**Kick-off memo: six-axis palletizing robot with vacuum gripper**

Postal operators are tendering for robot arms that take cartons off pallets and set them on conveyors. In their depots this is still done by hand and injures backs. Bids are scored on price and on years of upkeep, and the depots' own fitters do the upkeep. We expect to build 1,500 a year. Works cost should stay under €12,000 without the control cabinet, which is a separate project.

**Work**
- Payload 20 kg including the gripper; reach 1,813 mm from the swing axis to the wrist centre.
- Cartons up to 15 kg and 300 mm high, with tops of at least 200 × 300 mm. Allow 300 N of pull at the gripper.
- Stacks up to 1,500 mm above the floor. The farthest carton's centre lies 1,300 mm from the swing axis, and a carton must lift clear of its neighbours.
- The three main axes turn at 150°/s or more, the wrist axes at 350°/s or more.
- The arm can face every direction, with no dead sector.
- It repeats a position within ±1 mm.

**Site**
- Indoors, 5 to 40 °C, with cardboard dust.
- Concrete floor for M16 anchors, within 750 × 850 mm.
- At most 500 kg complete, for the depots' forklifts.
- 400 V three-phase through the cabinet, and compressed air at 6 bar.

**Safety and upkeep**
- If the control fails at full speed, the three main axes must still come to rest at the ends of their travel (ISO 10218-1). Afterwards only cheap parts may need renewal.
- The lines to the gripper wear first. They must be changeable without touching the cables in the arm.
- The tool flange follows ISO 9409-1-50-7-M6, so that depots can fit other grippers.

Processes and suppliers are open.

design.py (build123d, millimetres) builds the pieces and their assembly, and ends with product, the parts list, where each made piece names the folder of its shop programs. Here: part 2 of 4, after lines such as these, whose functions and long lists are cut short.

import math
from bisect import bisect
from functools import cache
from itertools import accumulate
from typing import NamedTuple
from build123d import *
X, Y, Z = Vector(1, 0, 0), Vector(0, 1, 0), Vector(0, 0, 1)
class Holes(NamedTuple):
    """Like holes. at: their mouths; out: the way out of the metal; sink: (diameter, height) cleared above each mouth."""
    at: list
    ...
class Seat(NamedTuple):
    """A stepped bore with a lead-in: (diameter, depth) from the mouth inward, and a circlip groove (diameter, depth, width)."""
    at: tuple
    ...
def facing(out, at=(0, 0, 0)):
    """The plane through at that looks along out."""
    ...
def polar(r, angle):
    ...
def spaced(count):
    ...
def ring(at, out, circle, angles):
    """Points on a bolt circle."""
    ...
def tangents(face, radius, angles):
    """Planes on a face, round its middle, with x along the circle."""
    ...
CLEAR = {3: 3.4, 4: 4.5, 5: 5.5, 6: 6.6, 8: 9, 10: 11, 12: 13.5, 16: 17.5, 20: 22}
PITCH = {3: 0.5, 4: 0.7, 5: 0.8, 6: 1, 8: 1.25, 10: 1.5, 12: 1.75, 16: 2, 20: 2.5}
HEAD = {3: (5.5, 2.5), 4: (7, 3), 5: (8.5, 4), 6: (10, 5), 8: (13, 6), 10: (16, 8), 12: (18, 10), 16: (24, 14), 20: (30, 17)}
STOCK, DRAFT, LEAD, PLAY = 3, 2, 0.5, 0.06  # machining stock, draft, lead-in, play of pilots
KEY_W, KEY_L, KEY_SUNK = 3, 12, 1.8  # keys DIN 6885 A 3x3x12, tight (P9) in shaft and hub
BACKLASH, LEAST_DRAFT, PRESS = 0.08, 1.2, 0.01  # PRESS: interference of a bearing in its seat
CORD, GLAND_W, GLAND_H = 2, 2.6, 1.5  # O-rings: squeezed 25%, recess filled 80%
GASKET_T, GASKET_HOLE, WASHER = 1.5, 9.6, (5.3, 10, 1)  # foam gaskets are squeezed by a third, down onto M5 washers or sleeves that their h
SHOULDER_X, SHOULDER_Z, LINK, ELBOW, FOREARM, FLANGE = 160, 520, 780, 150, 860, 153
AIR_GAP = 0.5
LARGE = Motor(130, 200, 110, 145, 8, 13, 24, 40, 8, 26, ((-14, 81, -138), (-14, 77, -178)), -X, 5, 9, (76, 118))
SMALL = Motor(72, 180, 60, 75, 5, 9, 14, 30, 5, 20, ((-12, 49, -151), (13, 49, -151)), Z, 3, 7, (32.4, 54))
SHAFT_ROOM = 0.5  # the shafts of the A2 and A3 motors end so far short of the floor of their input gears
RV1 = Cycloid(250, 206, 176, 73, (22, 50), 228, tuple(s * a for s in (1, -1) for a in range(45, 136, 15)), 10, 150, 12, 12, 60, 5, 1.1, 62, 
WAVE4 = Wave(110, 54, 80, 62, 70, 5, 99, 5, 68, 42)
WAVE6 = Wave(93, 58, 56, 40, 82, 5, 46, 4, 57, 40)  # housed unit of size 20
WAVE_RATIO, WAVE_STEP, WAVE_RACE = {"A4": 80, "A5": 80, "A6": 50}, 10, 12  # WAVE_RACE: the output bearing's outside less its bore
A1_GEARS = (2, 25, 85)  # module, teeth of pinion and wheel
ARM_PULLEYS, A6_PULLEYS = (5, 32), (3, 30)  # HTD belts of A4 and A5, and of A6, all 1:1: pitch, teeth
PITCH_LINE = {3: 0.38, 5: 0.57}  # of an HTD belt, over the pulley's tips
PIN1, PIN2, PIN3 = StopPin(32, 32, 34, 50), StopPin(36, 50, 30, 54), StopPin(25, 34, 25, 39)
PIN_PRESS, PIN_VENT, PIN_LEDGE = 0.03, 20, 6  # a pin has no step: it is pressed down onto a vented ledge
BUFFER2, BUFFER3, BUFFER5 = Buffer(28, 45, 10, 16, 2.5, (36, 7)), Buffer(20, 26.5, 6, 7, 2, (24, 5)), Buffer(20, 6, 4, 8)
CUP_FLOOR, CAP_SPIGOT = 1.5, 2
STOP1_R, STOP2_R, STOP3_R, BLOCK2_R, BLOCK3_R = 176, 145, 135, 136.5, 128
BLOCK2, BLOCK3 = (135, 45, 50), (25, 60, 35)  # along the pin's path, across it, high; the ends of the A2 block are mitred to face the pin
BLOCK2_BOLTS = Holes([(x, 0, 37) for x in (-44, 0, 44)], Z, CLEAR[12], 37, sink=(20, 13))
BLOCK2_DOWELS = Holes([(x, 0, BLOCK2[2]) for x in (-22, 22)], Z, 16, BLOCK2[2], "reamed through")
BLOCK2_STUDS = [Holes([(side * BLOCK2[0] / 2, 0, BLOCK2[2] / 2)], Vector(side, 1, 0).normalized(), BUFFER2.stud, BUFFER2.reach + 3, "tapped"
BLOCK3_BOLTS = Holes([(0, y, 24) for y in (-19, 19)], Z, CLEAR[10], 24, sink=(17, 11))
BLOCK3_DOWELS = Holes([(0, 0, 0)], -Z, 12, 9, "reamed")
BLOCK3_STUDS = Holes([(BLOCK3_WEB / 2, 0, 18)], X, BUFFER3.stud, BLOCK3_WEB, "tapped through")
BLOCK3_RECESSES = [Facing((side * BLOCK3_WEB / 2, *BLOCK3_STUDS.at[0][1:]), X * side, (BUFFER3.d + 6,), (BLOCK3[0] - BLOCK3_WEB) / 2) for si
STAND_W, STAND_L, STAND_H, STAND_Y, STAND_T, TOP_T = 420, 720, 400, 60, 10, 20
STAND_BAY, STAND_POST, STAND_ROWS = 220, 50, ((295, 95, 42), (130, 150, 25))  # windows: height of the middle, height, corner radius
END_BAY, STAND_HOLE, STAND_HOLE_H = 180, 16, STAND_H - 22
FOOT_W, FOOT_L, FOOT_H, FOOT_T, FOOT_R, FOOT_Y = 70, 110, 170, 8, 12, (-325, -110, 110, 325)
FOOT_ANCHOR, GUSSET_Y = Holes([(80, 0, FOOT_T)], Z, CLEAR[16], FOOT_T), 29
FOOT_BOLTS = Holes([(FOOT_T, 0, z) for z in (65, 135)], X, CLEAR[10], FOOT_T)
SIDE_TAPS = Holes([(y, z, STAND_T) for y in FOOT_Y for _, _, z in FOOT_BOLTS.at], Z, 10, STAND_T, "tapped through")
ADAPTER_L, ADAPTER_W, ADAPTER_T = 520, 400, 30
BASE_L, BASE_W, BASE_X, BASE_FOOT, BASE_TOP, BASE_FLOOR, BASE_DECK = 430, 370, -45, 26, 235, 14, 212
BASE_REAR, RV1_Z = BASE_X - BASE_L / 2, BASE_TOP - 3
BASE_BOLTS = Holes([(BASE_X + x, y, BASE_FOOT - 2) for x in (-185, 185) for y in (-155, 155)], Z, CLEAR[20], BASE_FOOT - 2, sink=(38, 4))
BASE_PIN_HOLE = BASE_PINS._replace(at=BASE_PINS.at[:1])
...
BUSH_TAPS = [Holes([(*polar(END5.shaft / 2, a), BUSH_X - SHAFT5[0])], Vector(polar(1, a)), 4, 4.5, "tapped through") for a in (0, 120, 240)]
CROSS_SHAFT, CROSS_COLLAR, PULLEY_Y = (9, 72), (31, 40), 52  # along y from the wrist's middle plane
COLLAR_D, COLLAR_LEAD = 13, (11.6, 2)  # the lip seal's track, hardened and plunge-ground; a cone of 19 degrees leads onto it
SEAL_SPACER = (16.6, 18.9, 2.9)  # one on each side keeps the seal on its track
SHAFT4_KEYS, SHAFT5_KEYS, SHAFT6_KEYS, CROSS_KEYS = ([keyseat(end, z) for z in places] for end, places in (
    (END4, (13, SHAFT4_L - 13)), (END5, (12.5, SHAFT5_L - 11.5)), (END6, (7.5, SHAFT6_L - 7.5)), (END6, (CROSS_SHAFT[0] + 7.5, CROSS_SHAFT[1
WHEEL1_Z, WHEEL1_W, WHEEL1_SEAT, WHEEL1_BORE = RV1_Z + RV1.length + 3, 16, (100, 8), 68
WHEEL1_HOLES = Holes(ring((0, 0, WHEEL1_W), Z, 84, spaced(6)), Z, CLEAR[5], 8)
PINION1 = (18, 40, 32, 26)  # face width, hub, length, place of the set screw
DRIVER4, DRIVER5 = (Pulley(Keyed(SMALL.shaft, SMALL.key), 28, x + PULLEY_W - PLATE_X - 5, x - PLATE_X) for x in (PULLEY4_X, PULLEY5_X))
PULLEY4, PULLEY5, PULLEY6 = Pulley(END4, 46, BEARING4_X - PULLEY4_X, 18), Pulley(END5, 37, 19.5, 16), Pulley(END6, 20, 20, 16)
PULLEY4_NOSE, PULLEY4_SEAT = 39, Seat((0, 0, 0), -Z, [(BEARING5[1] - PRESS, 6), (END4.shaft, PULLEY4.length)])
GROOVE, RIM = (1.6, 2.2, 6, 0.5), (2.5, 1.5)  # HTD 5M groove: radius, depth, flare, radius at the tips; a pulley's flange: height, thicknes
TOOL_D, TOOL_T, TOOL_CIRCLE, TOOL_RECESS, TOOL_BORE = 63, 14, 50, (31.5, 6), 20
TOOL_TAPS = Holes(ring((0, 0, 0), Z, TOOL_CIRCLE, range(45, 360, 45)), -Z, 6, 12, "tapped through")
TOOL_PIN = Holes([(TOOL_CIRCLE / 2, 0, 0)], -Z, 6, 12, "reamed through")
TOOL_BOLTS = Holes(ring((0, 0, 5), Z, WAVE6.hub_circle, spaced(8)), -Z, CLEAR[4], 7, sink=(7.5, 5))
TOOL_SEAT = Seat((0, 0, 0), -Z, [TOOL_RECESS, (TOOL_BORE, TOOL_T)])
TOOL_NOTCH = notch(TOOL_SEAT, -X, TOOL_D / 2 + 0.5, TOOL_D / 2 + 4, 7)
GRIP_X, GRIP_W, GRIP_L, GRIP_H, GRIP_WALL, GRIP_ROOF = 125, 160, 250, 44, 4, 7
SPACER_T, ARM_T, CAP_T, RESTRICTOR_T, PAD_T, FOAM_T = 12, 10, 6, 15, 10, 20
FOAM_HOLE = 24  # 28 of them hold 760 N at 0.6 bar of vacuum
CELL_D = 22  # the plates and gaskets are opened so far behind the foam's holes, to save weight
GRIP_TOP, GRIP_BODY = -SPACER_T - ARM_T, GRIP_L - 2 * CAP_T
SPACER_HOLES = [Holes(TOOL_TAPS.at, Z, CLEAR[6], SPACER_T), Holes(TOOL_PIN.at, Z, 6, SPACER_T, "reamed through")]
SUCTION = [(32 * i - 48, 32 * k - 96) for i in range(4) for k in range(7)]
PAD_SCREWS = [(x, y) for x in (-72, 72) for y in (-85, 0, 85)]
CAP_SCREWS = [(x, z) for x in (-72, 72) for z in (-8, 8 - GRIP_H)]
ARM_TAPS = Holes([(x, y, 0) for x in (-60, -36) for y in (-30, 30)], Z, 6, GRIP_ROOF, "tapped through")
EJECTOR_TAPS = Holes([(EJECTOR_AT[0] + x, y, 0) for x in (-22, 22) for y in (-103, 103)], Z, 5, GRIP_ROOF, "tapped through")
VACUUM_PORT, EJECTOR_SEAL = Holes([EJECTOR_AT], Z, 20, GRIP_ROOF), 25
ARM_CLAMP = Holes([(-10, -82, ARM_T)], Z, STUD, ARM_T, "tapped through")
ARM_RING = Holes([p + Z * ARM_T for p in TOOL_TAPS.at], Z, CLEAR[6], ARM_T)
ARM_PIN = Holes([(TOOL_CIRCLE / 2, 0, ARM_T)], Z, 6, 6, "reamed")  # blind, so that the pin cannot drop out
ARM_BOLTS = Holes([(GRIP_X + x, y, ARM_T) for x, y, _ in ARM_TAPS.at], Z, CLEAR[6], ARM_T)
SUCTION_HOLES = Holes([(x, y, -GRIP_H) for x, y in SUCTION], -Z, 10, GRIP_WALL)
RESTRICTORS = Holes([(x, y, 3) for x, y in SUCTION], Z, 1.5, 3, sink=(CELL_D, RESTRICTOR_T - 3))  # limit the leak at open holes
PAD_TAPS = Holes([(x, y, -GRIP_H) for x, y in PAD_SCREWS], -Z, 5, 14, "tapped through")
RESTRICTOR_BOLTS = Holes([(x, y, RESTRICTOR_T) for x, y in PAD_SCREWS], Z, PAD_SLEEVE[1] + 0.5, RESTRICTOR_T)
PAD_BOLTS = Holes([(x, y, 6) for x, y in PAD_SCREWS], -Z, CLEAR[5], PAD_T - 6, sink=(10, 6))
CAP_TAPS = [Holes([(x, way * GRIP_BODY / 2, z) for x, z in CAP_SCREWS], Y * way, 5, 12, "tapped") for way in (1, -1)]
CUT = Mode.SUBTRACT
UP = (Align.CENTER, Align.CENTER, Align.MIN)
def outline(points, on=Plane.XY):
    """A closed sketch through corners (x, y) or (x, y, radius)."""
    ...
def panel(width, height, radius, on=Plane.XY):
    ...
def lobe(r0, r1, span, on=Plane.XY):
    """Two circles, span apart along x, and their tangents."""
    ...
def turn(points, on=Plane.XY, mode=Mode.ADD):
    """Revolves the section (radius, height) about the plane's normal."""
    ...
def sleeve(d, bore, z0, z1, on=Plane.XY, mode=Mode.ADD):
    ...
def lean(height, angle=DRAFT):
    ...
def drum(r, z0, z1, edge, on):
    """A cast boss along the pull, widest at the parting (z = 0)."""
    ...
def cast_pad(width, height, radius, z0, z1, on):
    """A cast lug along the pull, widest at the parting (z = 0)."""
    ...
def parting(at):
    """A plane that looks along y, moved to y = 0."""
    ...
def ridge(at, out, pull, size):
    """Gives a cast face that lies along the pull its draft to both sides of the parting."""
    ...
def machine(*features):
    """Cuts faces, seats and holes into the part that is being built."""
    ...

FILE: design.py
def section(x, y0, y1, z0, z1, n, mid, slope):
    """The outline across x: y0 to y1 wide at height mid, z0 to z1 high; n is 2 for an ellipse and 6 nearly square."""
    y, half, edges = (y0 + y1) / 2, (y1 - y0) / 2, []
    for high in (z1 - mid, z0 - mid):
        draft = min(slope * abs(high), 0.6 * half)
        turns = [k * math.pi / 400 for k in range(401)]
        rise = [abs(math.sin(t)) ** (2 / n) if 0 < k < 400 else 0 for k, t in enumerate(turns)]
        fine = [(x, y + (half - draft * r) * math.copysign(abs(math.cos(t)) ** (2 / n), math.cos(t)), mid + high * r) for t, r in zip(turns, rise)]
        run = [0, *accumulate(map(math.dist, fine, fine[1:]))]
        spots = [(bisect(run, s := run[-1] * k / 12) - 1, s) for k in range(1, 12)]
        inner = [tuple(a + (b - a) * (s - run[i]) / (run[i + 1] - run[i]) for a, b in zip(fine[i], fine[i + 1])) for i, s in spots]
        ways = [Vector(0, -draft, way * high).normalized() * (run[-1] / 12) for way in (1, -1)]
        edges.append(Edge.make_spline([Vector(p) for p in (fine[0], *inner, fine[-1])], ways, parameters=list(range(13)), scale=False))
    return Wire(edges)


def closing(row, depth, how):
    """Rows that close an end over depth: as a "barrel" about the pull, or "flat" with an edge of that radius."""
    x, y0, y1, z0, z1, n, mid = row
    y, rows = (y0 + y1) / 2, []
    for f in (0.12, 0.2, 0.3, 0.4, 0.5, 0.6, 0.7, 0.8, 0.87, 0.93, 0.97, 0.99, 1):
        fy, fz, edge = (f, 1 - (1 - f) ** 4 * 1.3, 0) if how == "barrel" else (1, 1, abs(depth) * (1 - f))
        rows.append((x + depth * (1 - math.sqrt(1 - f * f)), y + (y0 - y) * fy + edge, y + (y1 - y) * fy - edge,
                     mid + (z0 - mid) * fz + edge, mid + (z1 - mid) * fz - edge, n, mid))
    return rows


def even(rows):
    """Rows at even steps, on curves that pass through the given ones without overshooting."""
    steps = [math.hypot(b[0] - a[0], max(abs(v - u) for u, v in zip(a[1:5], b[1:5]))) for a, b in zip(rows, rows[1:])]
    rates = [[(v - u) / h for u, v in zip(a, b)] for a, b, h in zip(rows, rows[1:], steps)]
    slopes = [rates[0], *([2 * p * q / (p + q) if p * q > 0 else 0 for p, q in zip(a, b)] for a, b in zip(rates, rates[1:])), rates[-1]]
    out, count = [], min(max(round(sum(steps) / 15), 14), 60)
    for i in range(count):
        s, k = i * sum(steps) / (count - 1), 0
        while k < len(steps) - 1 and s > steps[k]:
            s, k = s - steps[k], k + 1
        t, h = s / steps[k], steps[k]
        out.append([(1 + 2 * t) * (1 - t) ** 2 * a + t * (1 - t) ** 2 * h * p + t * t * (3 - 2 * t) * b + t * t * (t - 1) * h * q
                    for a, b, p, q in zip(rows[k], rows[k + 1], slopes[k], slopes[k + 1])])
    return out


def sculpted(rows, on, start=None, end=None):
    """A smooth solid along the plane's x through rows (x, y0, y1, z0, z1, n[, mid]), with draft along the plane's normal."""
    rows = [(*r[:6], r[6] if len(r) > 6 else (r[3] + r[4]) / 2) for r in rows]
    first = closing(rows[0], *start) if start else rows[:1]
    last = closing(rows[-1], -end[0], end[1])[::-1] if end else rows[-1:]
    return Solid.make_loft([on * section(*r, lean(1)) for r in even(first + rows[1:-1] + last)])


def flank(module, teeth, backlash):
    """(radius, half angle) of an involute tooth, from root to tip."""
    pitch = module * teeth / 2
    base = pitch * math.cos(math.radians(20))
    involute = lambda r: math.tan(a := math.acos(min(base / r, 1))) - a
    radii = [pitch + module * k for k in (-1.25, -0.8, -0.4, 0, 0.5, 1)]
    return [(r, math.degrees((math.pi * module / 2 - backlash) / (2 * pitch) + involute(pitch) - involute(r))) for r in radii]


def spur(module, teeth):
    """The outline of a spur gear, with a tooth on x."""
    side, step = flank(module, teeth, BACKLASH), 360 / teeth
    with BuildSketch(mode=Mode.PRIVATE) as sketch:
        with BuildLine():
            for k in range(teeth):
                up, down = ([polar(r, k * step + way * a) for r, a in side] for way in (-1, 1))
                Spline(*up)
                ThreePointArc(up[-1], polar(side[-1][0], k * step), down[-1])
                Spline(*down[::-1])
                Line(down[0], polar(side[0][0], (k + 1) * step - side[0][1]))
        make_face()
    return sketch.sketch


def block(x, y, z, mode=Mode.ADD):
    """A box between the limits x, y and z."""
    with Locations((sum(x) / 2, sum(y) / 2, sum(z) / 2)):
        Box(*(abs(b - a) for a, b in (x, y, z)), mode=mode)


def key_top(end):
    return end.shaft / 2 + 0.4 * end.key


def keyed_bore(end, z0, z1):
    """Bore and DIN 6885 keyway for a motor's shaft or another keyed end."""
    sleeve(end.shaft, 0, z0, z1, mode=CUT)
    block((0, key_top(end) + 0.2), (-end.key / 2, end.key / 2), (z0, z1), CUT)


def set_hole(hub, bore, z):
    """The M4 thread of a hub's set screw, a quarter turn from the key; it only keeps the hub from sliding."""
    return Holes([(0, hub / 2, z)], Y, 4, (hub - bore) / 2 + 1, "tapped through")


# ---------------------------------------------------------------- castings

@cache
def base_skin():
    with BuildPart() as skin:
        extrude(panel(BASE_L - 2, BASE_W + 2, 32, Plane((BASE_X + 2, 0, -STOCK))), BASE_FOOT + STOCK, taper=DRAFT)
        fillet(skin.edges().group_by(Axis.Z)[-1], 4)
        turn([(0, 10), (166, 10), (163, BASE_FOOT + 3), (150, 44, 25), (128, 205, 100), (126, BASE_TOP + STOCK, 8), (0, BASE_TOP + STOCK)])
        with BuildPart():  # connector box
            extrude(panel(200, BOX_W, 10, Plane((BASE_REAR + 94, 0, -STOCK))), 203, taper=LEAST_DRAFT)
            fillet(edges().group_by(Axis.Z)[-1], 4)
        top = Plane(Vector(TROUGH_AT) + Z * STOCK)
        loft([panel(TROUGH[0] + 2, TROUGH[1] + 2, 9, top.offset(-42)), panel(*TROUGH, 8, top)])
        web = top.shift_origin(top.origin + X * 54)  # ties the trough to the cone
        loft([panel(46, 142, 9, web.offset(-42)), panel(44, 140, 8, web)])
        width, length = (v - 2 * STOCK for v in TROUGH_ROOM.size)
        loft([panel(width - 2, length - 2, 4, top.offset(-TROUGH_DEPTH)), panel(width, length, 5, top)], mode=CUT)
        for angle in (-48, 48):  # ribs toward the front bolts
            on = Plane.XY.rotated((0, 0, angle))
            loft([panel(100, 18, 6, on.offset(20).shift_origin(on.from_local_coords((136, 0, 20)))),
                  panel(20, 10, 4, on.offset(180).shift_origin(on.from_local_coords((118, 0, 180))))])
    return skin.part


@cache
def base_room():
    """The hollow of the base, open below and at the rear"""
    with BuildPart() as room:
        turn([(0, -40), (98, -40), (102, BASE_FLOOR), (145, BASE_FLOOR, 5), (118, BASE_DECK - 2, 10), (26, BASE_DECK - 2), (23, BASE_TOP + 35), (0, BASE_TOP + 35)])
        with BuildPart():
            extrude(panel(166, BOX_ROOM_W, 16, Plane((BASE_REAR + 99, 0, BASE_FLOOR))), 174, taper=DRAFT)
            fillet(edges().group_by(Axis.Z)[-1], 5)
        extrude(panel(*WINDOW, 12, facing(X, (BASE_REAR - 20, 0, PANEL_Z))), 60)
        extrude(panel(76, 24, 11, facing(X, Vector(EARTH_TAP.at[0]) + (-2, 26, 0))), EARTH_TAP.depth + 2, mode=CUT)
    return room.part


def make_base():
    with BuildPart() as base:
        add(base_skin())
        add(base_room(), mode=CUT)
        machine(BASE_SOLE, BASE_CROWN, BASE_BACK, BASE_SEAT, BASE_RING, BASE_BOLTS, BASE_PIN_HOLE, BASE_SLOT, BASE_CLAMP, BASE_DRAIN, EARTH_TAP, PANEL_TAPS, DECK_FIXTURE, FOOT_FIXTURE)
        machine(*BASE_PORT, BASE_TAPS, TUBE_PIN, BASE_NOTCH, TROUGH_ROOM, TROUGH_TAPS)
    return base.part


@cache
def column_skin():
    shoulder, side = facing(Y, (SHOULDER_X, 0, SHOULDER_Z)), -RING_Y + STOCK
    with BuildPart() as skin:
        add(sculpted(MOTOR_BOSS, Plane.ZX))
        turn([(0, TABLE_Z - 8), (TABLE_R, TABLE_Z - 8), (TABLE_R, TABLE_TOP - 3, 6), (106, TABLE_TOP + 5, 5), (100, COLUMN_TOP + 8), (0, COLUMN_TOP + 8)])
        ridge((-40, 0, COLUMN_TOP + 5), Z, Y, 150)
        ridge((0, 0, TABLE_Z - 5.5), -Z, Y, 150)
        add(sculpted(UPRIGHT, Plane.ZX))
        drum(RING_R, -side, side - STOCK, 5, shoulder)
        cast_pad(120, BLOCK2[1] + 5, 16, -6, side, parting(BLOCK2_AT))  # under the stop block
        cast_pad(2 * PIN1.boss + 18, PIN1.depth + 2 * PIN_LEDGE, 8, -PIN1.boss, PIN1.boss, facing(Y, (STOP1_R - 9, 0, TABLE_Z + PIN1.depth / 2)))  # holds the A1 stop pin
        angle, width, r = RING_LUG
        cast_pad(width, 22, 6, 8 - side, 10, parting(*tangents(RING_FACE, r - 11, (angle,))))
        turn([(0, -side), (90, -side), (88, RING_Y + 25, 3), (82, RING_Y + 25), (81, RING_Y + 32, 3), (52, RING_Y + 32, 3), (50, 0), (52, MOTOR2_Y + STOCK),
              (97, MOTOR2_Y + STOCK, 5), (102, side - 14, 4), (118, side - 13, 3), (122, side), (0, side)], shoulder, CUT)
    return skin.part


@cache
def column_room():
    """Room for the A1 reducer, its wheel and the cable tube"""
    with BuildPart() as room:
        turn([(0, TABLE_Z - 55), (100, TABLE_Z - 45), (100, TABLE_Z + 16), (89, TABLE_Z + 17), (89, TABLE_Z + 40, 4), (29, TABLE_Z + 42), (29, COLUMN_TOP + 35), (0, COLUMN_TOP + 38)])
    return room.part


@cache
def upright_room():
    """The hollow under the shoulder ring, with its core hole under the A2 motor"""
    r = UPRIGHT_PRINT_D / 2
    with BuildPart() as room:
        add(sculpted(UPRIGHT_ROOM, Plane.ZX, (8, "flat")))
        sleeve(2 * RING_R - 30, 0, -60, 60, facing(Y, (SHOULDER_X, 0, SHOULDER_Z)), CUT)
        turn([(0, 20), (r + lean(35), 20), (r - lean(45), 100), (0, 100)], facing(Y, UPRIGHT_PRINT))
        extrude(panel(130, BLOCK2[1] + 5, 16, BLOCK2_AT), -31, mode=CUT)
    return room.part


def make_column():
    with BuildPart() as column:
        add(column_skin())
        add([column_room(), upright_room()], mode=CUT)
        machine(TABLE_SOLE, COLUMN_DECK, BRACKET_LAND, TABLE_SEAT, TABLE_RING, TABLE_FIXTURE, MOTOR1_SEAT, MOTOR1_TAPS, BRACKET_TAPS, *TABLE_PORT, TABLE_STOP, TABLE_NOTCH)
        machine(RING_FACE, RING_SEAT, RING_BOLTS, BLOCK2_LAND, BLOCK2_TAPS, BLOCK2_PINS, MOTOR2_FACE, MOTOR2_SEAT, MOTOR2_TAPS, *RING_PORTS, RING_NOTCH)
    return column.part


@cache
def link_arm_skin():
    near, far = HUB_FACE + STOCK - LINK_MID, COVER_Y - STOCK - LINK_MID
    with BuildPart() as skin:
        add(sculpted(LINK_ROWS, Plane.ZX, (LINK_ROWS[0][2], "barrel"), (LINK_ROWS[-1][2], "barrel")))
        for pin, (_, y, z) in LINK_PINS:
            drum(pin.boss, -10, y + STOCK - LINK_MID, 3, facing(Y, (0, LINK_MID, z)))
        for z in CORE_HOLES:
            drum(CORE_RIM[0] + 2, -10, LINK_NEAR + CORE_RIM[1] - LINK_MID, 2, facing(Y, (0, LINK_MID, z)))
        for x, _, z in LINK_CLAMPS[0].at + LINK_EARTH.at:
            drum(15, far + 1, 10, 2, facing(Y, (x, LINK_MID, z)))
        turn([(0, -8), (17, -8), (11, 1), (0, 2)], facing(-X, LINK_CLAMPS[1].at[0]))
        for z, _, r in LINK_HUBS:
            hub = facing(Y, (0, LINK_MID, z))
            drum(r + 2, far, near, 3, hub)
            relief = near - STOCK - HUB_RELIEF[1]
            turn([(0, relief), (HUB_RELIEF[0] / 2 - 1, relief, 3), (HUB_RELIEF[0] / 2, near), (0, near)], hub, CUT)
    return skin.part


@cache
def link_arm_room():
    with BuildPart() as room:
        add(sculpted(LINK_ROOM, Plane.ZX, (14, "flat"), (14, "flat")))
        for (pin, (_, y, z)), way in zip(LINK_PINS, (-1, 1)):  # a solid post ties each stop pin to its hub
            extrude(panel(2 * pin.boss, pin.boss + 104, 20, facing(Y, (0, y, z + 40 * way))), -pin.depth - PIN_LEDGE, mode=CUT)
        for z in CORE_HOLES:
            turn([(0, -20), (CORE_HOLE_D / 2 + lean(20), -20), (CORE_HOLE_D / 2 - lean(45), 45), (0, 45)], facing(Y, (0, LINK_NEAR, z)))
    return room.part


@cache
def hub_cup(z, r):
    """The room for a hub's ring of screws, under its cover"""
    depth = HUB_FLOOR - 2 - COVER_Y + STOCK
    with BuildPart() as cup:
        turn([(0, -depth), (r - 20, -depth, 3), (r - 17, -2), (r - 18, 25), (0, 25)], facing(-Y, (0, COVER_Y - STOCK, z)))
    return cup.part


def make_link_arm():
    with BuildPart() as link:
        add(link_arm_skin())
        add([link_arm_room(), *(hub_cup(z, r) for z, _, r in LINK_HUBS)], mode=CUT)
        machine(*HUB_FACES, *HUB_SEATS, *HUB_RINGS, *HUB_FIXTURES, *HUB_NOTCHES, *COVER_FACES, *COVER_TAPS, *STOP_LANDS, *STOP_SEATS, CLAMP_PAD, *LINK_CLAMPS, LINK_EARTH, GATE_PAD)
    return link.part


@cache
def arm_housing_skin():
    far = BARREL_Y - STOCK
    with BuildPart() as skin:
        add(sculpted(GEAR_CASE, Plane.XZ))
        ridge((CASE_REAR - 5, 0, PLATE_Z), -X, Y, 110)
        ridge((CASE_FRONT + 5, 0, ELBOW), X, Y, 110)
        add(sculpted(NECK, Plane.XZ))
        drum(BARREL_R, far, 22, 3, facing(Y))
        lug = parting(BLOCK3_AT)
        cast_pad(BLOCK3[0] + 10, BLOCK3[1] + 12, 10, -5, STOCK - BLOCK3_AT.origin.Y, lug)  # under the stop block
        cast_pad(BLOCK3[0], 50, 6, -4, -BARREL_Y - 4, lug.shift_origin(lug.from_local_coords((0, 36))))
        for face in HATCH_FACES:
            extrude(panel(HATCH[0] + 4, HATCH[1] + 4, 10, facing(face.out, face.at).offset(-18)), 18 + STOCK, taper=3)
        turn([(0, far), (64, far), (63, BARREL_Y + 20), (58, BARREL_Y + 21), (57, BARREL_Y + 27), (45, BARREL_Y + 28, 3), (43, 0), (44, MOTOR3_Y + STOCK),
              (72, MOTOR3_Y + STOCK, 3), (75, 50), (0, 50)], facing(Y), CUT)
    return skin.part


@cache
def arm_housing_room():
    """Belt room and front room, either side of the bearing web"""
    with BuildPart() as room:
        add(sculpted(GEAR_ROOM, Plane.XZ))
        for at in PLATE_TAPS.at + PLATE_PINS.at:
            sleeve(20, 0, -12, 60, facing(X, at), CUT)
        for width, depth, x, y, floor in NECK_ROOMS:
            with BuildPart():
                extrude(panel(width, depth, 10, Plane((x, y, floor))), GEAR_ROOM[0][1] + 14 - floor)
                fillet(edges().group_by(Axis.Z)[0], 6)
        add(sculpted(FRONT_ROOM, Plane.XZ))
        sleeve(37, 0, -10, 30, facing(X, WEB_FACE.at))
    return room.part

def make_arm_housing():
    with BuildPart() as housing:
        add(arm_housing_skin())
        add(arm_housing_room(), mode=CUT)
        machine(BARREL_FACE, BARREL_SEAT, BARREL_TAPS, BARREL_NOTCH, BLOCK3_LAND, BLOCK3_TAPS, BLOCK3_PINS, MOTOR3_FACE, MOTOR3_SEAT, MOTOR3_TAPS, *BARREL_PORTS)
        machine(CASE_BACK, WEB_FACE, WEB_SEAT, PLATE_TAPS, PLATE_PINS, CASE_NOSE, NOSE_SEAT, NOSE_TAPS, *CASE_CLAMPS, *HATCH_FACES, *HATCH_WINDOWS, *HATCH_TAPS)
    return housing.part


@cache
def forearm_skin():
    with BuildPart() as skin:
        turn([(0, -11), (FOREARM_RIM, -11), (FOREARM_RIM, FOREARM_FLANGE + 1), (FOREARM_ROOT, FOREARM_FLANGE + 7, 4),
              (FOREARM_TIP, FOREARM_L - 26, 20), (FOREARM_TIP + 3, FOREARM_L - 16, 10), (FOREARM_TIP + 3, FOREARM_L + 5), (0, FOREARM_L + 5)])
        ridge((0, 0, -9), -Z, Y, 90)
        ridge((0, 0, FOREARM_L + 4), Z, Y, 90)
    return skin.part


@cache
def forearm_room():
    with BuildPart() as room:
        turn([(0, -55), (49, -45), (49, 30), (FOREARM_TIP - FOREARM_WALL + 1, FOREARM_L - 14, 2), (24, FOREARM_L - 13), (24, FOREARM_L + 35), (0, FOREARM_L + 40)])
    return room.part


def make_forearm():
    pilot = NOSE_SEAT.steps[0][0] / 2 - PLAY / 2
    with BuildPart() as forearm:
        add(forearm_skin())
        add(forearm_room(), mode=CUT)
        turn([(0, -12), (0, -5), (pilot - LEAD, -5), (pilot, LEAD - 5), (pilot, 0), (90, 0), (90, -12)], mode=CUT)
        sleeve(180, 2 * FOREARM_ROOT + 4, FOREARM_FLANGE, FOREARM_L, mode=CUT)
        machine(FOREARM_END, Seat(FOREARM_END.at, Z, [(WAVE4.pilot, 16)]), FOREARM_BOLTS, FOREARM_RING, FOREARM_NOTCH)
    return forearm.part


@cache
def wrist_housing_skin():
    with BuildPart() as skin:
        add(sculpted(WRIST_TUBE, Plane.XZ))
        turn([(0, -6), (WAVE4.rim / 2, -6), (WAVE4.rim / 2, 11), (40, 20), (0, 20)], facing(X, WRIST_BACK.at))
        ridge((WRIST_REAR - 4, 0, 0), -X, Y, 70)
        drum(HEAD_R, -HEAD_Y - 2, HEAD_Y + 2, 2, facing(Y))
        drum(25, -5, SPIGOT_Y + 2, 2, facing(Y))
        for at in RAIL_TAPS.at:
            turn([(0, -20), (14, -20), (10, 1), (0, 2)], facing(Z, at))
    return skin.part


@cache
def wrist_housing_room():
    with BuildPart() as room:
        turn([(0, WRIST_REAR - 58), (36, WRIST_REAR - 50), (36, -390), (30, -300), (27, -180), (21, -80), (15, -66), (15, -36), (20, -34), (20, 85), (0, 89)], facing(X))
        drum(29, -60, 21, 4, facing(Y))
    return room.part


def make_wrist_housing():
    with BuildPart() as wrist:
        add(wrist_housing_skin())
        add(wrist_housing_room(), mode=CUT)
        machine(WRIST_BACK, WRIST_SEAT, WRIST_LAND, WRIST_RING, HEAD_FAR, HEAD_SEAT, HEAD_TAPS, *HEAD_NEAR, CROSS_SEAT, HEAD_BORE, NECK_SEAT, RAIL_TAPS)
        machine(*HEAD_PORT, *NECK_TAPS, WRIST_NOTCH, HEAD_NOTCH)
    return wrist.part


@cache
def swivel_housing_skin():
    with BuildPart() as skin:
        extrude(lobe(HEAD_R, TIP_R, CROSS_X, facing(Y, (0, CHEEK_IN - 5, 0))), CHEEK_OUT - CHEEK_IN + 10)
        ridge((30, CHEEK_OUT + 4, 0), Y, Z, 90)
        ridge((30, CHEEK_IN - 4, 0), -Y, Z, 90)
        beam = [(57, 0), (57.5, -17, 8), (72, -33, 14), (104, -27, 16), (105, 0), (104, 27, 16), (72, 33, 14), (57.5, 17, 8)]  # its wedge clears the neck at full bend
        extrude(outline(beam, facing(Y, (0, CHEEK_FAR - 5, 0))), CHEEK_IN - CHEEK_FAR + 8, Y)
        ridge((78, CHEEK_FAR - 3, 0), -Y, Z, 50)
        with BuildPart():
            turn([(0, 59), (18, 59), (NOSE_R, 84, 12), (NOSE_R, NOSE_X + 6), (0, NOSE_X + 6)], facing(X))
            ridge((NOSE_X + 5, 0, 0), X, Z, 50)
    return skin.part


def make_swivel_housing():
    with BuildPart() as swivel:
        add(swivel_housing_skin())
        machine(SWIVEL_OUT, SWIVEL_IN, SWIVEL_END, SWIVEL_NOSE, SUPPORT_SEAT, BELT_ROOM, IDLER_ROOM, LOWER_SEAT, WAVE6_SEAT, MITRE_ROOM)
        machine(WAVE6_TAPS, IDLER_TAP, BELT_COVER_TAPS, CHEEK_TAPS, CHEEK_PIN, *SWIVEL_PORT, *SWIVEL_NOTCHES)
    return swivel.part


@cache
def cheek_skin(y, height):
    """A crowned lid on the swivel housing's outline, standing outward from y."""
    on = facing(Y if y > 0 else -Y, (0, y, 0))
    with BuildPart() as skin:
        extrude(lobe(HEAD_R, TIP_R, CROSS_X, on.offset(-2)), height + 2, taper=4)
        fillet(skin.faces().sort_by(Axis(on.origin, on.z_dir))[-1].edges(), height - 7)
    return skin.part


def make_swivel_cheek():
    with BuildPart() as cheek:
        add(cheek_skin(CHEEK_FAR, CHEEK_H))
        machine(CHEEK_FACE, CHEEK_SEAT, CHEEK_RING, CHEEK_BOLTS, CHEEK_DOWEL, CHEEK_CLAMP)
    return cheek.part


@cache
def belt_cover_skin():
    with BuildPart() as skin:
        add(cheek_skin(CHEEK_OUT, COVER_H))
        with BuildPart(mode=CUT):  # room for the pulleys' hubs
            extrude(lobe(HEAD_R - 18, 20, CROSS_X, facing(Y, (0, CHEEK_OUT - 2, 0))), COVER_H - 2, taper=5)
            fillet(faces().sort_by(Axis.Y)[-1].edges(), 4)
    return skin.part


def make_belt_cover():
    with BuildPart() as cover:
        add(belt_cover_skin())
        machine(BELT_COVER_FACE, BELT_COVER_BOLTS)
    return cover.part


# ---------------------------------------------------------------- pedestal

def pedestal_wall(length, bays, bay):
    """The outline of a wall with two rows of windows and a row of holes under its top edge."""
    with BuildSketch(mode=Mode.PRIVATE) as wall:
        Rectangle(length, STAND_H, align=(Align.CENTER, Align.MIN))
        for middle, height, radius in STAND_ROWS:
            with Locations((0, middle)), GridLocations(bay, 0, bays, 1):
                RectangleRounded(bay - STAND_POST, height, radius, mode=CUT)
        with Locations((0, STAND_HOLE_H)), GridLocations(bay / 4, 0, 4 * bays, 1):
            Circle(STAND_HOLE / 2, mode=CUT)
    return wall.sketch


def make_pedestal_side():
    with BuildPart() as side:
        extrude(pedestal_wall(STAND_L, 3, STAND_BAY), STAND_T)
        machine(SIDE_TAPS)
    return side.part


def make_pedestal_end():
    with BuildPart() as end:
        extrude(pedestal_wall(STAND_W - 2 * STAND_T, 2, END_BAY), STAND_T)
    return end.part


def make_pedestal_top():
    with BuildPart() as top:
        extrude(panel(STAND_W + 24, STAND_L + 24, 10), TOP_T)
        machine(TOP_TAPS)
    return top.part


def make_foot_angle():
    bent = [(0, 0, FOOT_R + FOOT_T), (FOOT_L, 0), (FOOT_L, FOOT_T), (FOOT_T, FOOT_T, FOOT_R), (FOOT_T, FOOT_H), (0, FOOT_H)]
    with BuildPart() as foot:
        extrude(outline(bent, Plane.XZ), FOOT_W / 2, both=True)
        machine(FOOT_ANCHOR, FOOT_BOLTS)
    return foot.part


def make_foot_gusset():
    toe, top, snipe = FOOT_L - 16, FOOT_H - 16, FOOT_R + 2
    with BuildPart() as gusset:
        extrude(outline([(snipe, 0), (toe, 0), (toe, 12), (12, top), (0, top), (0, snipe)]), FOOT_T)
    return gusset.part


def make_adapter_plate():
    with BuildPart() as plate:
        extrude(panel(ADAPTER_L, ADAPTER_W, 20, Plane((BASE_X, 0, 0))), -ADAPTER_T)
        machine(ADAPTER_BOLTS, ADAPTER_TAPS, ADAPTER_PINS)
    return plate.part


# ---------------------------------------------------------------- sheet pieces

def make_connector_plate():
    holes = [(CLEAR[5], PANEL_SCREWS), (16.2, [DATA_SOCKET, TOOL_SOCKET]), (14.2, AIR_UNIONS)]
    with BuildPart() as plate:
        with BuildSketch():
            RectangleRounded(PANEL_W, PANEL_H, 10)
            with Locations(MOTOR_SOCKET):
                RectangleRounded(82, 35, 3, mode=CUT)  # cut-out of a size 16 B bulkhead housing
            for d, places in holes:
                with Locations(*places):
                    Circle(d / 2, mode=CUT)
        extrude(amount=PANEL_T)
        machine(SOCKET_TAPS, CLINCH_HOLES)
    return plate.part


def make_connector_gasket():
    with BuildPart() as gasket:
        with BuildSketch():
            RectangleRounded(PANEL_W, PANEL_H, 10)
            RectangleRounded(*WINDOW, 12, mode=CUT)
            with Locations(*PANEL_SCREWS):
                Circle(GASKET_HOLE / 2, mode=CUT)
        extrude(amount=GASKET_T)
    return gasket.part


def resolver_nets(k):
    """Excitation, sine, cosine and temperature sensor of axis k, pair by pair, and the drain wires of its two screens. Two axes share a driver."""
    driver = (k + 1) // 2
    return [f"EXC{driver}_P", f"EXC{driver}_N", f"SIN{k}_P", f"SIN{k}_N", f"COS{k}_P", f"COS{k}_N", f"TEMP{k}", "GND", "CHASSIS", "CHASSIS"]


def make_resolver_board():
    with BuildPart() as board:
        with BuildSketch():
            Rectangle(BOARD_W, BOARD_H)
            with Locations(*BOARD_HOLES):
                Circle(1.6, mode=CUT)
        extrude(amount=BOARD_T)
    return board.part


def bracket_floor():
    """Corners of the harness bracket between its two bends."""
    (a0, a1, near, _), (b0, b1, far, _) = BRACKET_TABS
    bend = BRACKET_R + BRACKET_T
    return [(a1, near - bend), (a0, near - bend), (a0, -130, 10), (-108, -156, 10), (-108, -188, 10), (b0, -196, 10), (b0, far + bend), (b1, far + bend), (b1, -180, 10), (a1, -108, 10)]


def make_harness_bracket():
    bend = BRACKET_R + BRACKET_T
    with BuildPart() as bracket:
        extrude(outline(bracket_floor()), BRACKET_T, Z)
        for (x0, x1, y, height), way in zip(BRACKET_TABS, (-1, 1)):
            root, inside = y + way * (bend + 2), y + way * BRACKET_T
            extrude(outline([(y, 0, bend), (root, 0), (root, BRACKET_T), (inside, BRACKET_T, BRACKET_R), (inside, height), (y, height)], Plane.YZ.offset(x0)), x1 - x0, X)
        machine(*BRACKET_CLAMPS, BRACKET_BOLTS)
    return bracket.part


def make_harness_angle():
    back = STAY_H + BRACKET_T
    bent = [(STAY_H, 0, BRACKET_R + BRACKET_T), (ANGLE_TOE, 0), (ANGLE_TOE, BRACKET_T), (back, BRACKET_T, BRACKET_R), (back, ANGLE_H), (STAY_H, ANGLE_H)]
    with BuildPart() as angle:
        extrude(outline(bent, Plane.XZ), ANGLE_W / 2, both=True)
        machine(ANGLE_BOLTS, ANGLE_CLAMP)
    return angle.part


def hub_cover(radius):
    with BuildPart() as cover:
        Cylinder(radius - 1, COVER_T, align=UP)
        with PolarLocations(radius - COVER_EDGE, 6, 30):
            Hole(CLEAR[5] / 2)
    return cover.part


def make_shoulder_cover():
    return hub_cover(LINK_HUBS[0][2])


def make_elbow_cover():
    return hub_cover(LINK_HUBS[1][2])


def make_hatch_cover():
    with BuildPart() as cover:
        extrude(panel(*HATCH, 8), COVER_T)
        with Locations(*HATCH_SCREWS):
            Hole(CLEAR[4] / 2)
    return cover.part


def make_type_plate():
    with BuildPart() as plate:
        extrude(panel(*TYPE_PLATE[:2], 2), TYPE_PLATE[2])
    return plate.part


def make_dress_plate():
    (inner, z), (outer, _), ((left, low), (right, _)) = DRESS_SOCKET, DRESS_UNIONS[1], DRESS_SCREWS
    with BuildPart() as plate:
        extrude(outline([(left - 10, low - 5.5, 4), (right + 8, low - 5.5, 4), (right + 8, low + 8, 4), (inner + 12, z + 14, 8), (outer - 13, z + 14, 8), (outer - 13, z - 13, 8)]), PANEL_T, Z)
        for d, places in ((CLEAR[5], DRESS_SCREWS), (16.2, [DRESS_SOCKET]), (14.2, DRESS_UNIONS)):
            with Locations(*places):
                Hole(d / 2)
    return plate.part


def make_trough_lid():
    with BuildPart() as lid:
        with BuildSketch():
            RectangleRounded(*TROUGH, 8)
            RectangleRounded(TONGUE[0] + 2, TONGUE[1] + 2 * (SLIDER_TRAVEL + CRUSH_STROKE + 1), 3, mode=CUT)
        extrude(amount=TROUGH_LID)
        machine(LID_BOLTS, LID_TAPS)
    return lid.part


def make_hose_rail():
    with BuildPart() as rail:
        with BuildSketch():
            SlotCenterPoint((sum(RAIL_HOLDERS) / 2, 0), (RAIL_HOLDERS[1], 0), RAIL_W)
        extrude(amount=RAIL_T)
        machine(RAIL_BOLTS, RAIL_CLAMPS)
    return rail.part


# ---------------------------------------------------------------- turned and milled pieces

def make_cable_tube():
    r, rim, bore = TUBE_D / 2, TUBE_RIM / 2 - PLAY, TUBE_BORE / 2
    collar, top, (groove, width) = TUBE_COLLAR[0] / 2, TUBE_COLLAR[1], TUBE_GROOVE
    with BuildPart() as tube:
        turn([(bore + 1, 0), (rim, 0), (rim, TUBE_RIM_T), (collar, TUBE_RIM_T), (collar, top), (r, top + 3),
              (r, TUBE_L - TUBE_NOSE[1]), (TUBE_NOSE[0] / 2, TUBE_L), (bore + 1, TUBE_L), (bore, TUBE_L - 1), (bore, 1)])
        sleeve(TUBE_RIM, TUBE_D, groove, groove + width, mode=CUT)
        machine(TUBE_EYE)
    return tube.part


def stop_pin(pin):
    r = (pin.d + PIN_PRESS) / 2
    with BuildPart() as stop:
        turn([(0, -pin.depth), (r - 1, -pin.depth), (r, 3 - pin.depth), (r, pin.length - 1), (r - 1, pin.length), (0, pin.length)])
    return stop.part


def make_stop_pin():
    return stop_pin(PIN1)


def make_shoulder_stop_pin():
    return stop_pin(PIN2)


def make_elbow_stop_pin():
    return stop_pin(PIN3)


def stud_relief(b):
    """Diameter and width of the groove in which a stud's thread runs out."""
    return b.stud - 1.4 * PITCH[b.stud], PITCH[b.stud] + 0.5


def crush_cup(b):
    (neck, width), r, bore = stud_relief(b), b.stud / 2, b.d / 2 - b.wall
    with BuildPart() as cup:
        turn([(0, -b.reach), (r - LEAD, -b.reach), (r, LEAD - b.reach), (r, 0), (b.d / 2, 0), (b.d / 2, b.length), (bore, b.length), (bore, CUP_FLOOR), (0, CUP_FLOOR)])
        sleeve(b.d, neck, -width, 0, mode=CUT)
    return cup.part


def buffer_cap(b):
    """Spreads the pin's line of contact over the cup's rim."""
    (d, thickness), r = b.cap, (b.d - PLAY) / 2 - b.wall
    with BuildPart() as cap:
        turn([(0, -CAP_SPIGOT), (r - LEAD, -CAP_SPIGOT), (r, LEAD - CAP_SPIGOT), (r, 0), (d / 2, 0), (d / 2, thickness), (0, thickness)])
    return cap.part


def make_a2_buffer():
    return crush_cup(BUFFER2)


def make_a3_buffer():
    return crush_cup(BUFFER3)


def make_a2_buffer_cap():
    return buffer_cap(BUFFER2)


def make_a3_buffer_cap():
    return buffer_cap(BUFFER3)


def make_stop_block():
    with BuildPart() as stop:
        Box(*BLOCK3, align=UP)
        machine(BLOCK3_BOLTS, BLOCK3_DOWELS, *BLOCK3_RECESSES, BLOCK3_STUDS)
    return stop.part


def make_shoulder_stop_block():
    x, y = BLOCK2[0] / 2, BLOCK2[1] / 2
    with BuildPart() as stop:
        extrude(outline([(-x - y, -y), (x + y, -y), (x - y, y), (y - x, y)]), BLOCK2[2], Z)
        machine(BLOCK2_BOLTS, BLOCK2_DOWELS, *BLOCK2_STUDS)
    return stop.part


def slider_foot():
    """Two runners, and between them the web that meets the sleeves."""
    x, y, gap, web = SLIDER[0] / 2, SLIDER[1] / 2, SLIDER_GAP / 2, TONGUE[1] / 2
    half = [(x, y, TROUGH_ROOM.corner), (gap, y), (gap, web, 4), (-gap, web, 4), (-gap, y), (-x, y, TROUGH_ROOM.corner)]
    return outline(half + [(-u, -v, *r) for u, v, *r in half])


def make_stop_slider():
    with BuildPart() as slider:
        extrude(slider_foot(), SLIDER[2], Z)
        extrude(panel(*TONGUE[:2], 2), TONGUE[2])
    return slider.part


def make_crush_sleeve():
    d, wall, length = CRUSH
    with BuildPart() as tube:
        sleeve(d, d - 2 * wall, 0, length)
    return tube.part


def make_a1_pinion():
    width, hub, length, screw_at = PINION1
    with BuildPart() as gear:
        extrude(spur(*A1_GEARS[:2]), width)
        Cylinder(hub / 2, length, align=UP)
        keyed_bore(LARGE, 0, length)
        machine(Seat((0, 0, length), Z, [(LARGE.shaft, length)]), set_hole(hub, LARGE.shaft, screw_at))
    return gear.part


def make_a1_wheel():
    with BuildPart() as wheel:
        extrude(spur(*A1_GEARS[::2]), WHEEL1_W)
        machine(Seat((0, 0, 0), -Z, [WHEEL1_SEAT, (WHEEL1_BORE, WHEEL1_W)]), WHEEL1_HOLES)
    return wheel.part


def pulley_radius(pitch, teeth):
    """Over the tips of an HTD pulley."""
    return pitch * teeth / (2 * math.pi) - PITCH_LINE[pitch]


@cache
def pulley_outline():
    """HTD 5M teeth: round-bottomed grooves with flared flanks and rounded tips."""
    r, (root, depth, flare, tip) = pulley_radius(*ARM_PULLEYS), GROOVE
    x, y = tuple(Vector(r - depth + root, 0) + Vector(polar(root, 90 + flare)))[:2]
    u, v = polar(depth, flare)
    with BuildSketch(mode=Mode.PRIVATE) as groove:
        with BuildLine():
            ThreePointArc((x, y), (r - depth, 0), (x, -y))
            Polyline((x, -y), (x + u, -y - v), (x + u, y + v), (x, y))
        make_face()
    with BuildSketch(mode=Mode.PRIVATE) as rim:
        Circle(r)
        with PolarLocations(0, ARM_PULLEYS[1]):
            add(groove.sketch, mode=CUT)
        fillet([corner for corner in rim.vertices() if math.hypot(corner.X, corner.Y) > r - 0.01], tip)
    return rim.sketch


def arm_pulley(p):
    """Teeth from z = 0, and one flange behind them: a belt's two pulleys face each other, so that it slides on from their open ends."""
    with BuildPart() as pulley:
        extrude(pulley_outline(), PULLEY_W, Z)
        sleeve(2 * (pulley_radius(*ARM_PULLEYS) + RIM[0]), 0, PULLEY_W, PULLEY_W + RIM[1])
        sleeve(p.hub, 0, PULLEY_W, p.length)
        keyed_bore(p.bore, 0, p.length)
        machine(Seat((0, 0, p.length), Z, [(p.bore.shaft, p.length)]), set_hole(p.hub, p.bore.shaft, p.screw_at))
    return pulley.part


def make_a4_motor_pulley():
    return arm_pulley(DRIVER4)


def make_a5_motor_pulley():
    return arm_pulley(DRIVER5)


def make_a5_shaft_pulley():
    return arm_pulley(PULLEY5)


def make_a4_shaft_pulley():
    with BuildPart() as pulley:
        add(arm_pulley(PULLEY4))
        sleeve(PULLEY4.hub, PULLEY4_NOSE, PULLEY4.length - 5, PULLEY4.length, mode=CUT)  # the nose bears on the inner ring only
        machine(PULLEY4_SEAT)
    return pulley.part


def make_steady_ring():
    with BuildPart() as steady:
        Cylinder((STEADY_D + PIN_PRESS) / 2, STEADY_L, align=UP)
        chamfer(steady.edges().sort_by(Axis.Z)[-1], LEAD)
        machine(STEADY_SEAT)
    return steady.part


def steady_bush(lip):
    """The bearing's seat is at z = 0, and the lip stands above it."""
    groove, width = BUSH_GROOVE
    with BuildPart() as bush:
        turn([(0, -BUSH_L), (BUSH_D / 2, -BUSH_L), (BUSH_D / 2, -1), (lip[0] / 2, 0), (0, 0)])
        sleeve(BUSH_D, groove, -(BUSH_L + width) / 2, -(BUSH_L - width) / 2, mode=CUT)
        for d, depth in BUSH_STEPS:
            sleeve(d, 0, -depth, 0, mode=CUT)
        sleeve(*lip[:2], 0, lip[2])
    return bush.part


def make_steady_bush():
    return steady_bush(BUSH_LIP)


def make_seal_spacer():
    return make_ring(*SEAL_SPACER)


def make_idler_eccentric():
    across, height = IDLER_FLATS
    with BuildPart() as eccentric:
        Cylinder((10 - PLAY) / 2, IDLER_L, align=UP)
        chamfer(eccentric.edges().sort_by(Axis.Z)[-1], 0.3)
        Cylinder(IDLER_D / 2, IDLER_FOOT, align=UP)
        for side in (-1, 1):
            block((-10, 10), (side * across / 2, side * 10), (IDLER_L - height, IDLER_L), CUT)
        machine(IDLER_HOLE)
    return eccentric.part


def make_a4_shaft():
    with BuildPart() as shaft:
        Cylinder(END4.shaft / 2, SHAFT4_L, align=UP)
        chamfer(shaft.edges().filter_by(GeomType.CIRCLE), LEAD)
        sleeve(BEARING4[0], 0, SHAFT4_END, SHAFT4_END + BEARING4[2])
        sleeve(SHAFT4_D, 0, SHAFT4_END + BEARING4[2], SHAFT4_L - SHAFT4_END)
        Hole(SHAFT4_BORE / 2)
        machine(*SHAFT4_KEYS)
    return shaft.part

def make_a5_shaft():
    groove, z, width = SHAFT5_GROOVE
    with BuildPart() as shaft:
        Cylinder(END5.shaft / 2, SHAFT5_L, align=UP)
        chamfer(shaft.edges().filter_by(GeomType.CIRCLE), LEAD)
        Hole(SHAFT5_BORE / 2)
        sleeve(END5.shaft + 1, groove, z - width, z, mode=CUT)
        machine(*SHAFT5_SEATS, *SHAFT5_KEYS, *BUSH_TAPS)
    return shaft.part


def make_a6_shaft():
    with BuildPart() as shaft:
        Cylinder(SHAFT6_D / 2, SHAFT6_L, align=UP)
        chamfer(shaft.edges().filter_by(GeomType.CIRCLE), LEAD)
        machine(*SHAFT6_KEYS)
    return shaft.part


def make_cross_shaft():
    (low, high), (shoulder, lead) = CROSS_COLLAR, COLLAR_LEAD
    with BuildPart() as shaft:
        sleeve(END6.shaft, 0, *CROSS_SHAFT)
        chamfer(shaft.edges().filter_by(GeomType.CIRCLE), LEAD)
        turn([(0, low), (shoulder / 2, low), (COLLAR_D / 2, low + lead), (COLLAR_D / 2, high - lead), (shoulder / 2, high), (0, high)])
        machine(*CROSS_KEYS)
    return shaft.part


def motor_plate_outline():
    return panel(PLATE_W, PLATE_H, 32, Plane.YZ.offset(PLATE_X).shift_origin((PLATE_X, 0, PLATE_Z)))


def make_motor_plate():
    with BuildPart() as plate:
        extrude(motor_plate_outline(), PLATE_T, X)
        machine(*PLATE_SEATS, *PLATE_HOLES, PLATE_SLOT)
    return plate.part


def make_motor_adapter():
    with BuildPart() as adapter:
        extrude(panel(SMALL.flange, SMALL.flange, 10), ADAPTER6_L)
        sleeve(SMALL.pilot - PLAY, 0, ADAPTER6_L, ADAPTER6_L + 3)
        machine(ADAPTER6_SEAT, ADAPTER6_HOLES)
    return adapter.part


def make_tool_flange():
    with BuildPart() as flange:
        Cylinder(TOOL_D / 2, TOOL_T, align=UP)
        chamfer(flange.edges().sort_by(Axis.Z)[0], LEAD)
        machine(TOOL_SEAT, Seat((0, 0, TOOL_T), Z, [(WAVE6.hub, 2)]), TOOL_TAPS, TOOL_PIN, TOOL_BOLTS, TOOL_NOTCH)
    return flange.part


# ---------------------------------------------------------------- gripper

def make_gripper_spacer():
    pilot, top = (TOOL_RECESS[0] - PLAY) / 2, TOOL_RECESS[1] - 1
    with BuildPart() as spacer:
        turn([(0, -SPACER_T), (TOOL_D / 2, -SPACER_T), (TOOL_D / 2, 0), (pilot, 0), (pilot, top - LEAD), (pilot - LEAD, top), (0, top)])
        machine(*SPACER_HOLES)
    return spacer.part


def make_gripper_arm():
    tip, (x, y, _) = GRIP_X - 24, ARM_CLAMP.at[0]
    with BuildPart() as arm:
        extrude(outline([(-38, 42, 36), (-38, -30, 30), (x - 13, y - 13, 11), (x + 13, y - 13, 11), (20, -42, 15), (tip, -42, 8), (tip, 42, 8)]), ARM_T, Z)
        machine(ARM_RING, ARM_BOLTS, ARM_CLAMP)
        turn([(0, 0), (ARM_PIN.d / 2, 0), (ARM_PIN.d / 2, -ARM_PIN.depth), (0, -ARM_PIN.depth - 0.3 * ARM_PIN.d)], facing(Z, ARM_PIN.at[0]), CUT)
    return arm.part


def gripper_section():
    """Outside and hollow of the extruded housing; the corners are filled for the screws"""
    x, inner, post, roof, floor = GRIP_W / 2, GRIP_W / 2 - GRIP_WALL, GRIP_W / 2 - 14, -GRIP_ROOF, GRIP_WALL - GRIP_H
    half = [(post, floor), (post, floor + 10), (inner, floor + 10), (inner, roof - 7), (post, roof - 7), (post, roof)]
    return [(-x, -GRIP_H), (x, -GRIP_H), (x, -3), (x - 3, 0), (3 - x, 0), (-x, -3)], half + [(-u, v) for u, v in half[::-1]]


def make_gripper_housing():
    outside, hollow = gripper_section()
    with BuildPart() as housing:
        extrude(outline(outside, Plane.XZ), GRIP_BODY / 2, both=True)
        extrude(outline(hollow, Plane.XZ), GRIP_BODY / 2, both=True, mode=CUT)
        machine(ARM_TAPS, EJECTOR_TAPS, VACUUM_PORT, SUCTION_HOLES, PAD_TAPS, *CAP_TAPS)
    return housing.part


def make_end_cap():
    with BuildPart() as cap:
        extrude(outline(gripper_section()[0]), CAP_T, Z)
        with Locations(*CAP_SCREWS):
            Hole(CLEAR[5] / 2)
    return cap.part


def suction_layer(thickness, hole, screw_hole):
    with BuildPart() as layer:
        extrude(panel(GRIP_W, GRIP_L, 4), thickness)
        with Locations(*SUCTION):
            Hole(hole / 2)
        with Locations(*PAD_SCREWS):
            Hole(screw_hole / 2)
    return layer.part


def make_restrictor_plate():
    with BuildPart() as plate:
        add(suction_layer(RESTRICTOR_T, RESTRICTORS.d, RESTRICTOR_BOLTS.d))
        machine(RESTRICTORS)
    return plate.part


def make_pad_plate():
    with BuildPart() as plate:
        add(suction_layer(PAD_T, CELL_D, CLEAR[5]))
        machine(PAD_BOLTS)
    return plate.part


def make_suction_gasket():
    return suction_layer(GASKET_T, CELL_D, GASKET_HOLE)


def make_foam_pad():
    with BuildPart() as pad:
        with BuildSketch():
            RectangleRounded(GRIP_W, GRIP_L, 4)
            with Locations(*SUCTION):
                Circle(FOAM_HOLE / 2, mode=CUT)
            with Locations(*[(math.copysign(GRIP_W / 2, x), y) for x, y in PAD_SCREWS]):  # notches for the key of the pad screws
                SlotOverall(24, 14, mode=CUT)
        extrude(amount=FOAM_T)
    return pad.part


# ---------------------------------------------------------------- bought parts

def hex_socket(across, top, depth):
    with BuildSketch(Plane.XY.offset(top), mode=Mode.PRIVATE) as socket:
        RegularPolygon(across / 2, 6, major_radius=False)
    extrude(socket.sketch, -depth, mode=CUT)


@cache
def make_screw(d, length):
    """ISO 4762"""
    head, key = HEAD[d]
    with BuildPart() as screw:
        turn([(0, -length), (d / 2 - 0.4, -length), (d / 2, 0.4 - length), (d / 2, 0), (head / 2, 0), (head / 2, 0.9 * d), (head / 2 - 0.09 * d, d), (0, d)])
        hex_socket(key, d, 0.55 * d)
    return screw.part


@cache
def make_set_screw(d, length):
    """ISO 4026; a DIN 906 plug is drawn like it, without its taper"""
    with BuildPart() as screw:
        turn([(0, -length), (d / 2 - LEAD, -length), (d / 2, LEAD - length), (d / 2, 0), (0, 0)])
        hex_socket(d / 2, 0, 0.39 * d)
    return screw.part


@cache
def make_ring(bore, d, width):
    """Bearings, seals, shims, washers and pins."""
    with BuildPart() as part:
        sleeve(d, bore, 0, width)
    return part.part


@cache
def make_circlip(groove, width, thickness):
    """A retaining ring, at its mean width and without its eyes"""
    with BuildPart() as clip:
        sleeve(groove, groove - 2 * width, 0, thickness)
        block((0, groove), (-groove / 8, groove / 8), (0, thickness), CUT)
    return clip.part


@cache
def make_key():
    with BuildPart() as key:
        with BuildSketch():
            SlotOverall(KEY_L, KEY_W)
        extrude(amount=KEY_W)
    return key.part


@cache
def make_buffer(b):
    """Moulded on a steel plate with a stud."""
    with BuildPart() as buffer:
        turn([(0, -b.reach), (b.stud / 2, -b.reach), (b.stud / 2, 0), (b.d / 2, 0), (b.d / 2, b.length, b.d / 10), (0, b.length)])
    return buffer.part


@cache
def make_o_ring(bore, cord=CORD):
    with BuildPart() as seal:
        Torus((bore + cord) / 2, cord / 2)
    return seal.part


def motor_section(m, z, less=0):
    """A motor's body: square, with the corners cut back for the flange screws."""
    flat = m.flange / 2 - 1 - less
    edge = (m.circle / 2 - HEAD[m.screw][0] / 2 - 2 - less) * math.sqrt(2) - flat
    return outline([(u, v, 4) for a, b in ((1, 0), (0, 1), (-1, 0), (0, -1)) for u, v in ((a * flat + b * edge, b * flat - a * edge), (a * flat - b * edge, b * flat + a * edge))], Plane.XY.offset(z))


def motor_split(m):
    """Where the stator's frame ends and the cap over brake and resolver begins."""
    return -round(0.58 * m.length)


def make_motor_frame(m):
    split = motor_split(m)
    with BuildPart() as frame:
        extrude(panel(m.flange, m.flange, 0.17 * m.flange if m.circle < 1.15 * m.flange else 14), -m.plate)
        extrude(motor_section(m, split), -split - m.plate, Z)
        for z in range(split + 14, -m.plate - 14, 14):  # cooling grooves
            extrude(panel(m.flange, m.flange, 1, Plane.XY.offset(z)), 3, mode=CUT)
            extrude(motor_section(m, z, 1.5), 3, Z)
        sleeve(m.pilot - PLAY, 0, 0, m.nose)
        sleeve(m.shaft + 2, 0, split, m.nose, mode=CUT)
        sleeve(2 * m.shaft + 4, 0, split + 2, -2, mode=CUT)
        sleeve(m.stator[1], 0, split + 12, -12, mode=CUT)
        machine(motor_holes(m))
    return frame.part


def make_motor_cap(m):
    split = motor_split(m)
    with BuildPart() as cap:
        extrude(motor_section(m, -m.length), m.length + split, Z)
        chamfer(cap.edges().group_by(Axis.Z)[0], 3)
        for mouth, d in zip(m.sockets, (m.plug, 16)):  # angled sockets
            turn([(0, -26), (d / 2, -26, 4), (d / 2, 0), (0, 0)], facing(m.way, mouth))
            sleeve(d - 3, 0, 0, mouth[1] - 0.36 * m.flange, facing(-Y, Vector(mouth) - m.way * 14))
        sleeve(0.7 * m.flange, 0, 5 - m.length, split, mode=CUT)
    return cap.part


def make_motor_rotor(m):
    split = motor_split(m)
    with BuildPart() as rotor:
        sleeve(m.shaft, 0, 9 - m.length, m.reach)
        chamfer(rotor.edges().sort_by(Axis.Z)[-1], LEAD)
        sleeve(m.shaft + 4, 0, split + 12.1, -12.1)
        sleeve(m.stator[0] - 2 * AIR_GAP, 0, split + 20, -20)  # magnets
        block((0, key_top(m)), (-m.key / 2, m.key / 2), (8, m.reach - 3))
    return rotor.part


def motor_holes(m):
    return Holes(ring((0, 0, -m.plate), Z, m.circle, spaced(4)), -Z, m.hole, m.plate)


def cycloid_levels(rv):
    """Top of the output flange, width of a disc, underside of the hold flange; diameter of an eccentric."""
    flange, disc = round(0.3 * rv.length), round(0.185 * rv.length) + 1
    return flange, disc, flange + 2 * disc + 1, min(round(0.6 * rv.cranks), 28)


def sun_radius(rv):
    return rv.cranks / (1 + (rv.ratio - 1) / rv.pins)


def case_holes(rv):
    front, back = rv.flange
    if rv.tapped:
        return Holes(ring((0, 0, back), Z, rv.case_circle, rv.case_angles), Z, rv.case_screw, back - front, "tapped through")
    return Holes(ring((0, 0, front), Z, rv.case_circle, rv.case_angles), -Z, CLEAR[rv.case_screw], back - front)


def carrier_holes(rv):
    return Holes(ring((0, 0, 0), Z, rv.hub_circle, spaced(rv.hub_count)), -Z, rv.hub_screw, cycloid_levels(rv)[0] - 1.5, "tapped through")


CARRIER_DRAIN = Holes([(0, -DRAIN_R, 0)], -Z, DRAIN_D, cycloid_levels(RV1)[0])


def make_reducer_case(rv):
    flange, _, hold, _ = cycloid_levels(rv)
    with BuildPart() as case:
        sleeve(rv.pilot - PLAY, rv.hub + 12, 4, rv.length - 5)
        sleeve(rv.rim, rv.hub + 14, *rv.flange)
        sleeve(rv.hub + 13, rv.hub + 6, flange, hold)
        with Locations((0, 0, flange + 1)), PolarLocations(rv.hub / 2 + 3, rv.pins):
            Cylinder(rv.pin / 2, hold - flange - 2, align=UP)
        machine(case_holes(rv))
    return case.part


def make_reducer_carrier(rv):
    flange, _, hold, cam = cycloid_levels(rv)
    with BuildPart() as carrier:
        sleeve(rv.hub - PLAY, rv.hollow, 0, flange)
        with PolarLocations(rv.cranks, 3, 60):
            Cylinder(cam / 2 - rv.throw - 0.5, hold + 1, align=UP)
        sleeve(rv.hub - PLAY, rv.hollow + 10.1, hold, rv.length - 10)
        with Locations((0, 0, flange - 10)), PolarLocations(rv.cranks, 3):
            Cylinder(cam / 4 + 0.04, rv.length, align=UP, mode=CUT)
        machine(carrier_holes(rv))
        if rv.hollow:
            machine(CARRIER_DRAIN)
            turn([(0, 0), (rv.hollow / 2 + 0.8, 0), (rv.hollow / 2, TUBE_LEAD), (0, TUBE_LEAD)], mode=CUT)
    return carrier.part


def make_reducer_crank(rv):
    flange, disc, hold, cam = cycloid_levels(rv)
    with BuildPart() as crank:
        sleeve(cam / 2, 0, flange - 9.9, rv.length - 1)
        with Locations((rv.throw, 0, flange + 0.1), (-rv.throw, 0, flange + disc + 1.4)):
            Cylinder(cam / 2, disc - 0.5, align=UP)
        sleeve(2 * (rv.cranks - sun_radius(rv)) - 0.2, 0, rv.length - 9, rv.length - 1)  # planet, at its pitch circle
    return crank.part


def make_cycloid_disc(rv):
    _, width, _, cam = cycloid_levels(rv)
    circle, steps, rim = rv.hub / 2 + 3, 12, []
    for k in range((rv.pins - 1) * steps + 1):
        t = k * 360 / (rv.pins - 1) / steps
        pin = Vector(polar(circle, t)) - Vector(polar(rv.throw, rv.pins * t))
        normal = Vector(polar(circle, t)) - Vector(polar(rv.throw * rv.pins, rv.pins * t))
        rim.append(pin - normal.normalized() * (rv.pin / 2 + 0.12))
    with BuildPart() as disc:
        with BuildSketch():
            with BuildLine():
                for k in range(0, len(rim) - 1, steps):
                    Spline(*rim[k:k + steps + 1])
            make_face()
            Circle(rv.hollow / 2 + 9, mode=CUT)
            with PolarLocations(rv.cranks, 6):
                Circle(cam / 2 + 0.04, mode=CUT)
        extrude(amount=width)
    return disc.part


SLEEVE_TAPS = Holes([(p.X, p.Y, RV1.length + 11) for p in WHEEL1_HOLES.at], Z, 5, 10, "tapped through")


def make_input_sleeve(rv):
    with BuildPart() as sun:
        sleeve(rv.hollow + 10, rv.hollow, cycloid_levels(rv)[0] + 0.1, rv.length + 1)
        sleeve(rv.hollow + 15, rv.hollow, cycloid_levels(rv)[2] - 2, cycloid_levels(rv)[2] - 0.1)
        sleeve(2 * sun_radius(rv), rv.hollow, rv.length - 9.9, rv.length + 1)
        sleeve(WHEEL1_SEAT[0] - PLAY, rv.hollow, rv.length + 1, rv.length + 11)
        machine(SLEEVE_TAPS)
    return sun.part


def make_input_gear(rv, m):
    with BuildPart() as sun:
        sleeve(10, 0, cycloid_levels(rv)[2], rv.length)
        sleeve(2 * sun_radius(rv), 0, rv.length - 9.9, rv.length + 1)
        sleeve(m.shaft + 14, 0, rv.length + 1, rv.length + 39)
        keyed_bore(m, rv.length + 5 - SHAFT_ROOM, rv.length + 39)
    return sun.part


def wave_case_holes(w):
    return Holes(ring((0, 0, WAVE_STEP), Z, w.case_circle, spaced(8)), -Z, CLEAR[w.case_screw], w.length - WAVE_STEP)


def wave_hub_holes(w):
    return Holes(ring((0, 0, 0), Z, w.hub_circle, spaced(8)), -Z, w.hub_screw, 11.5, "tapped through")
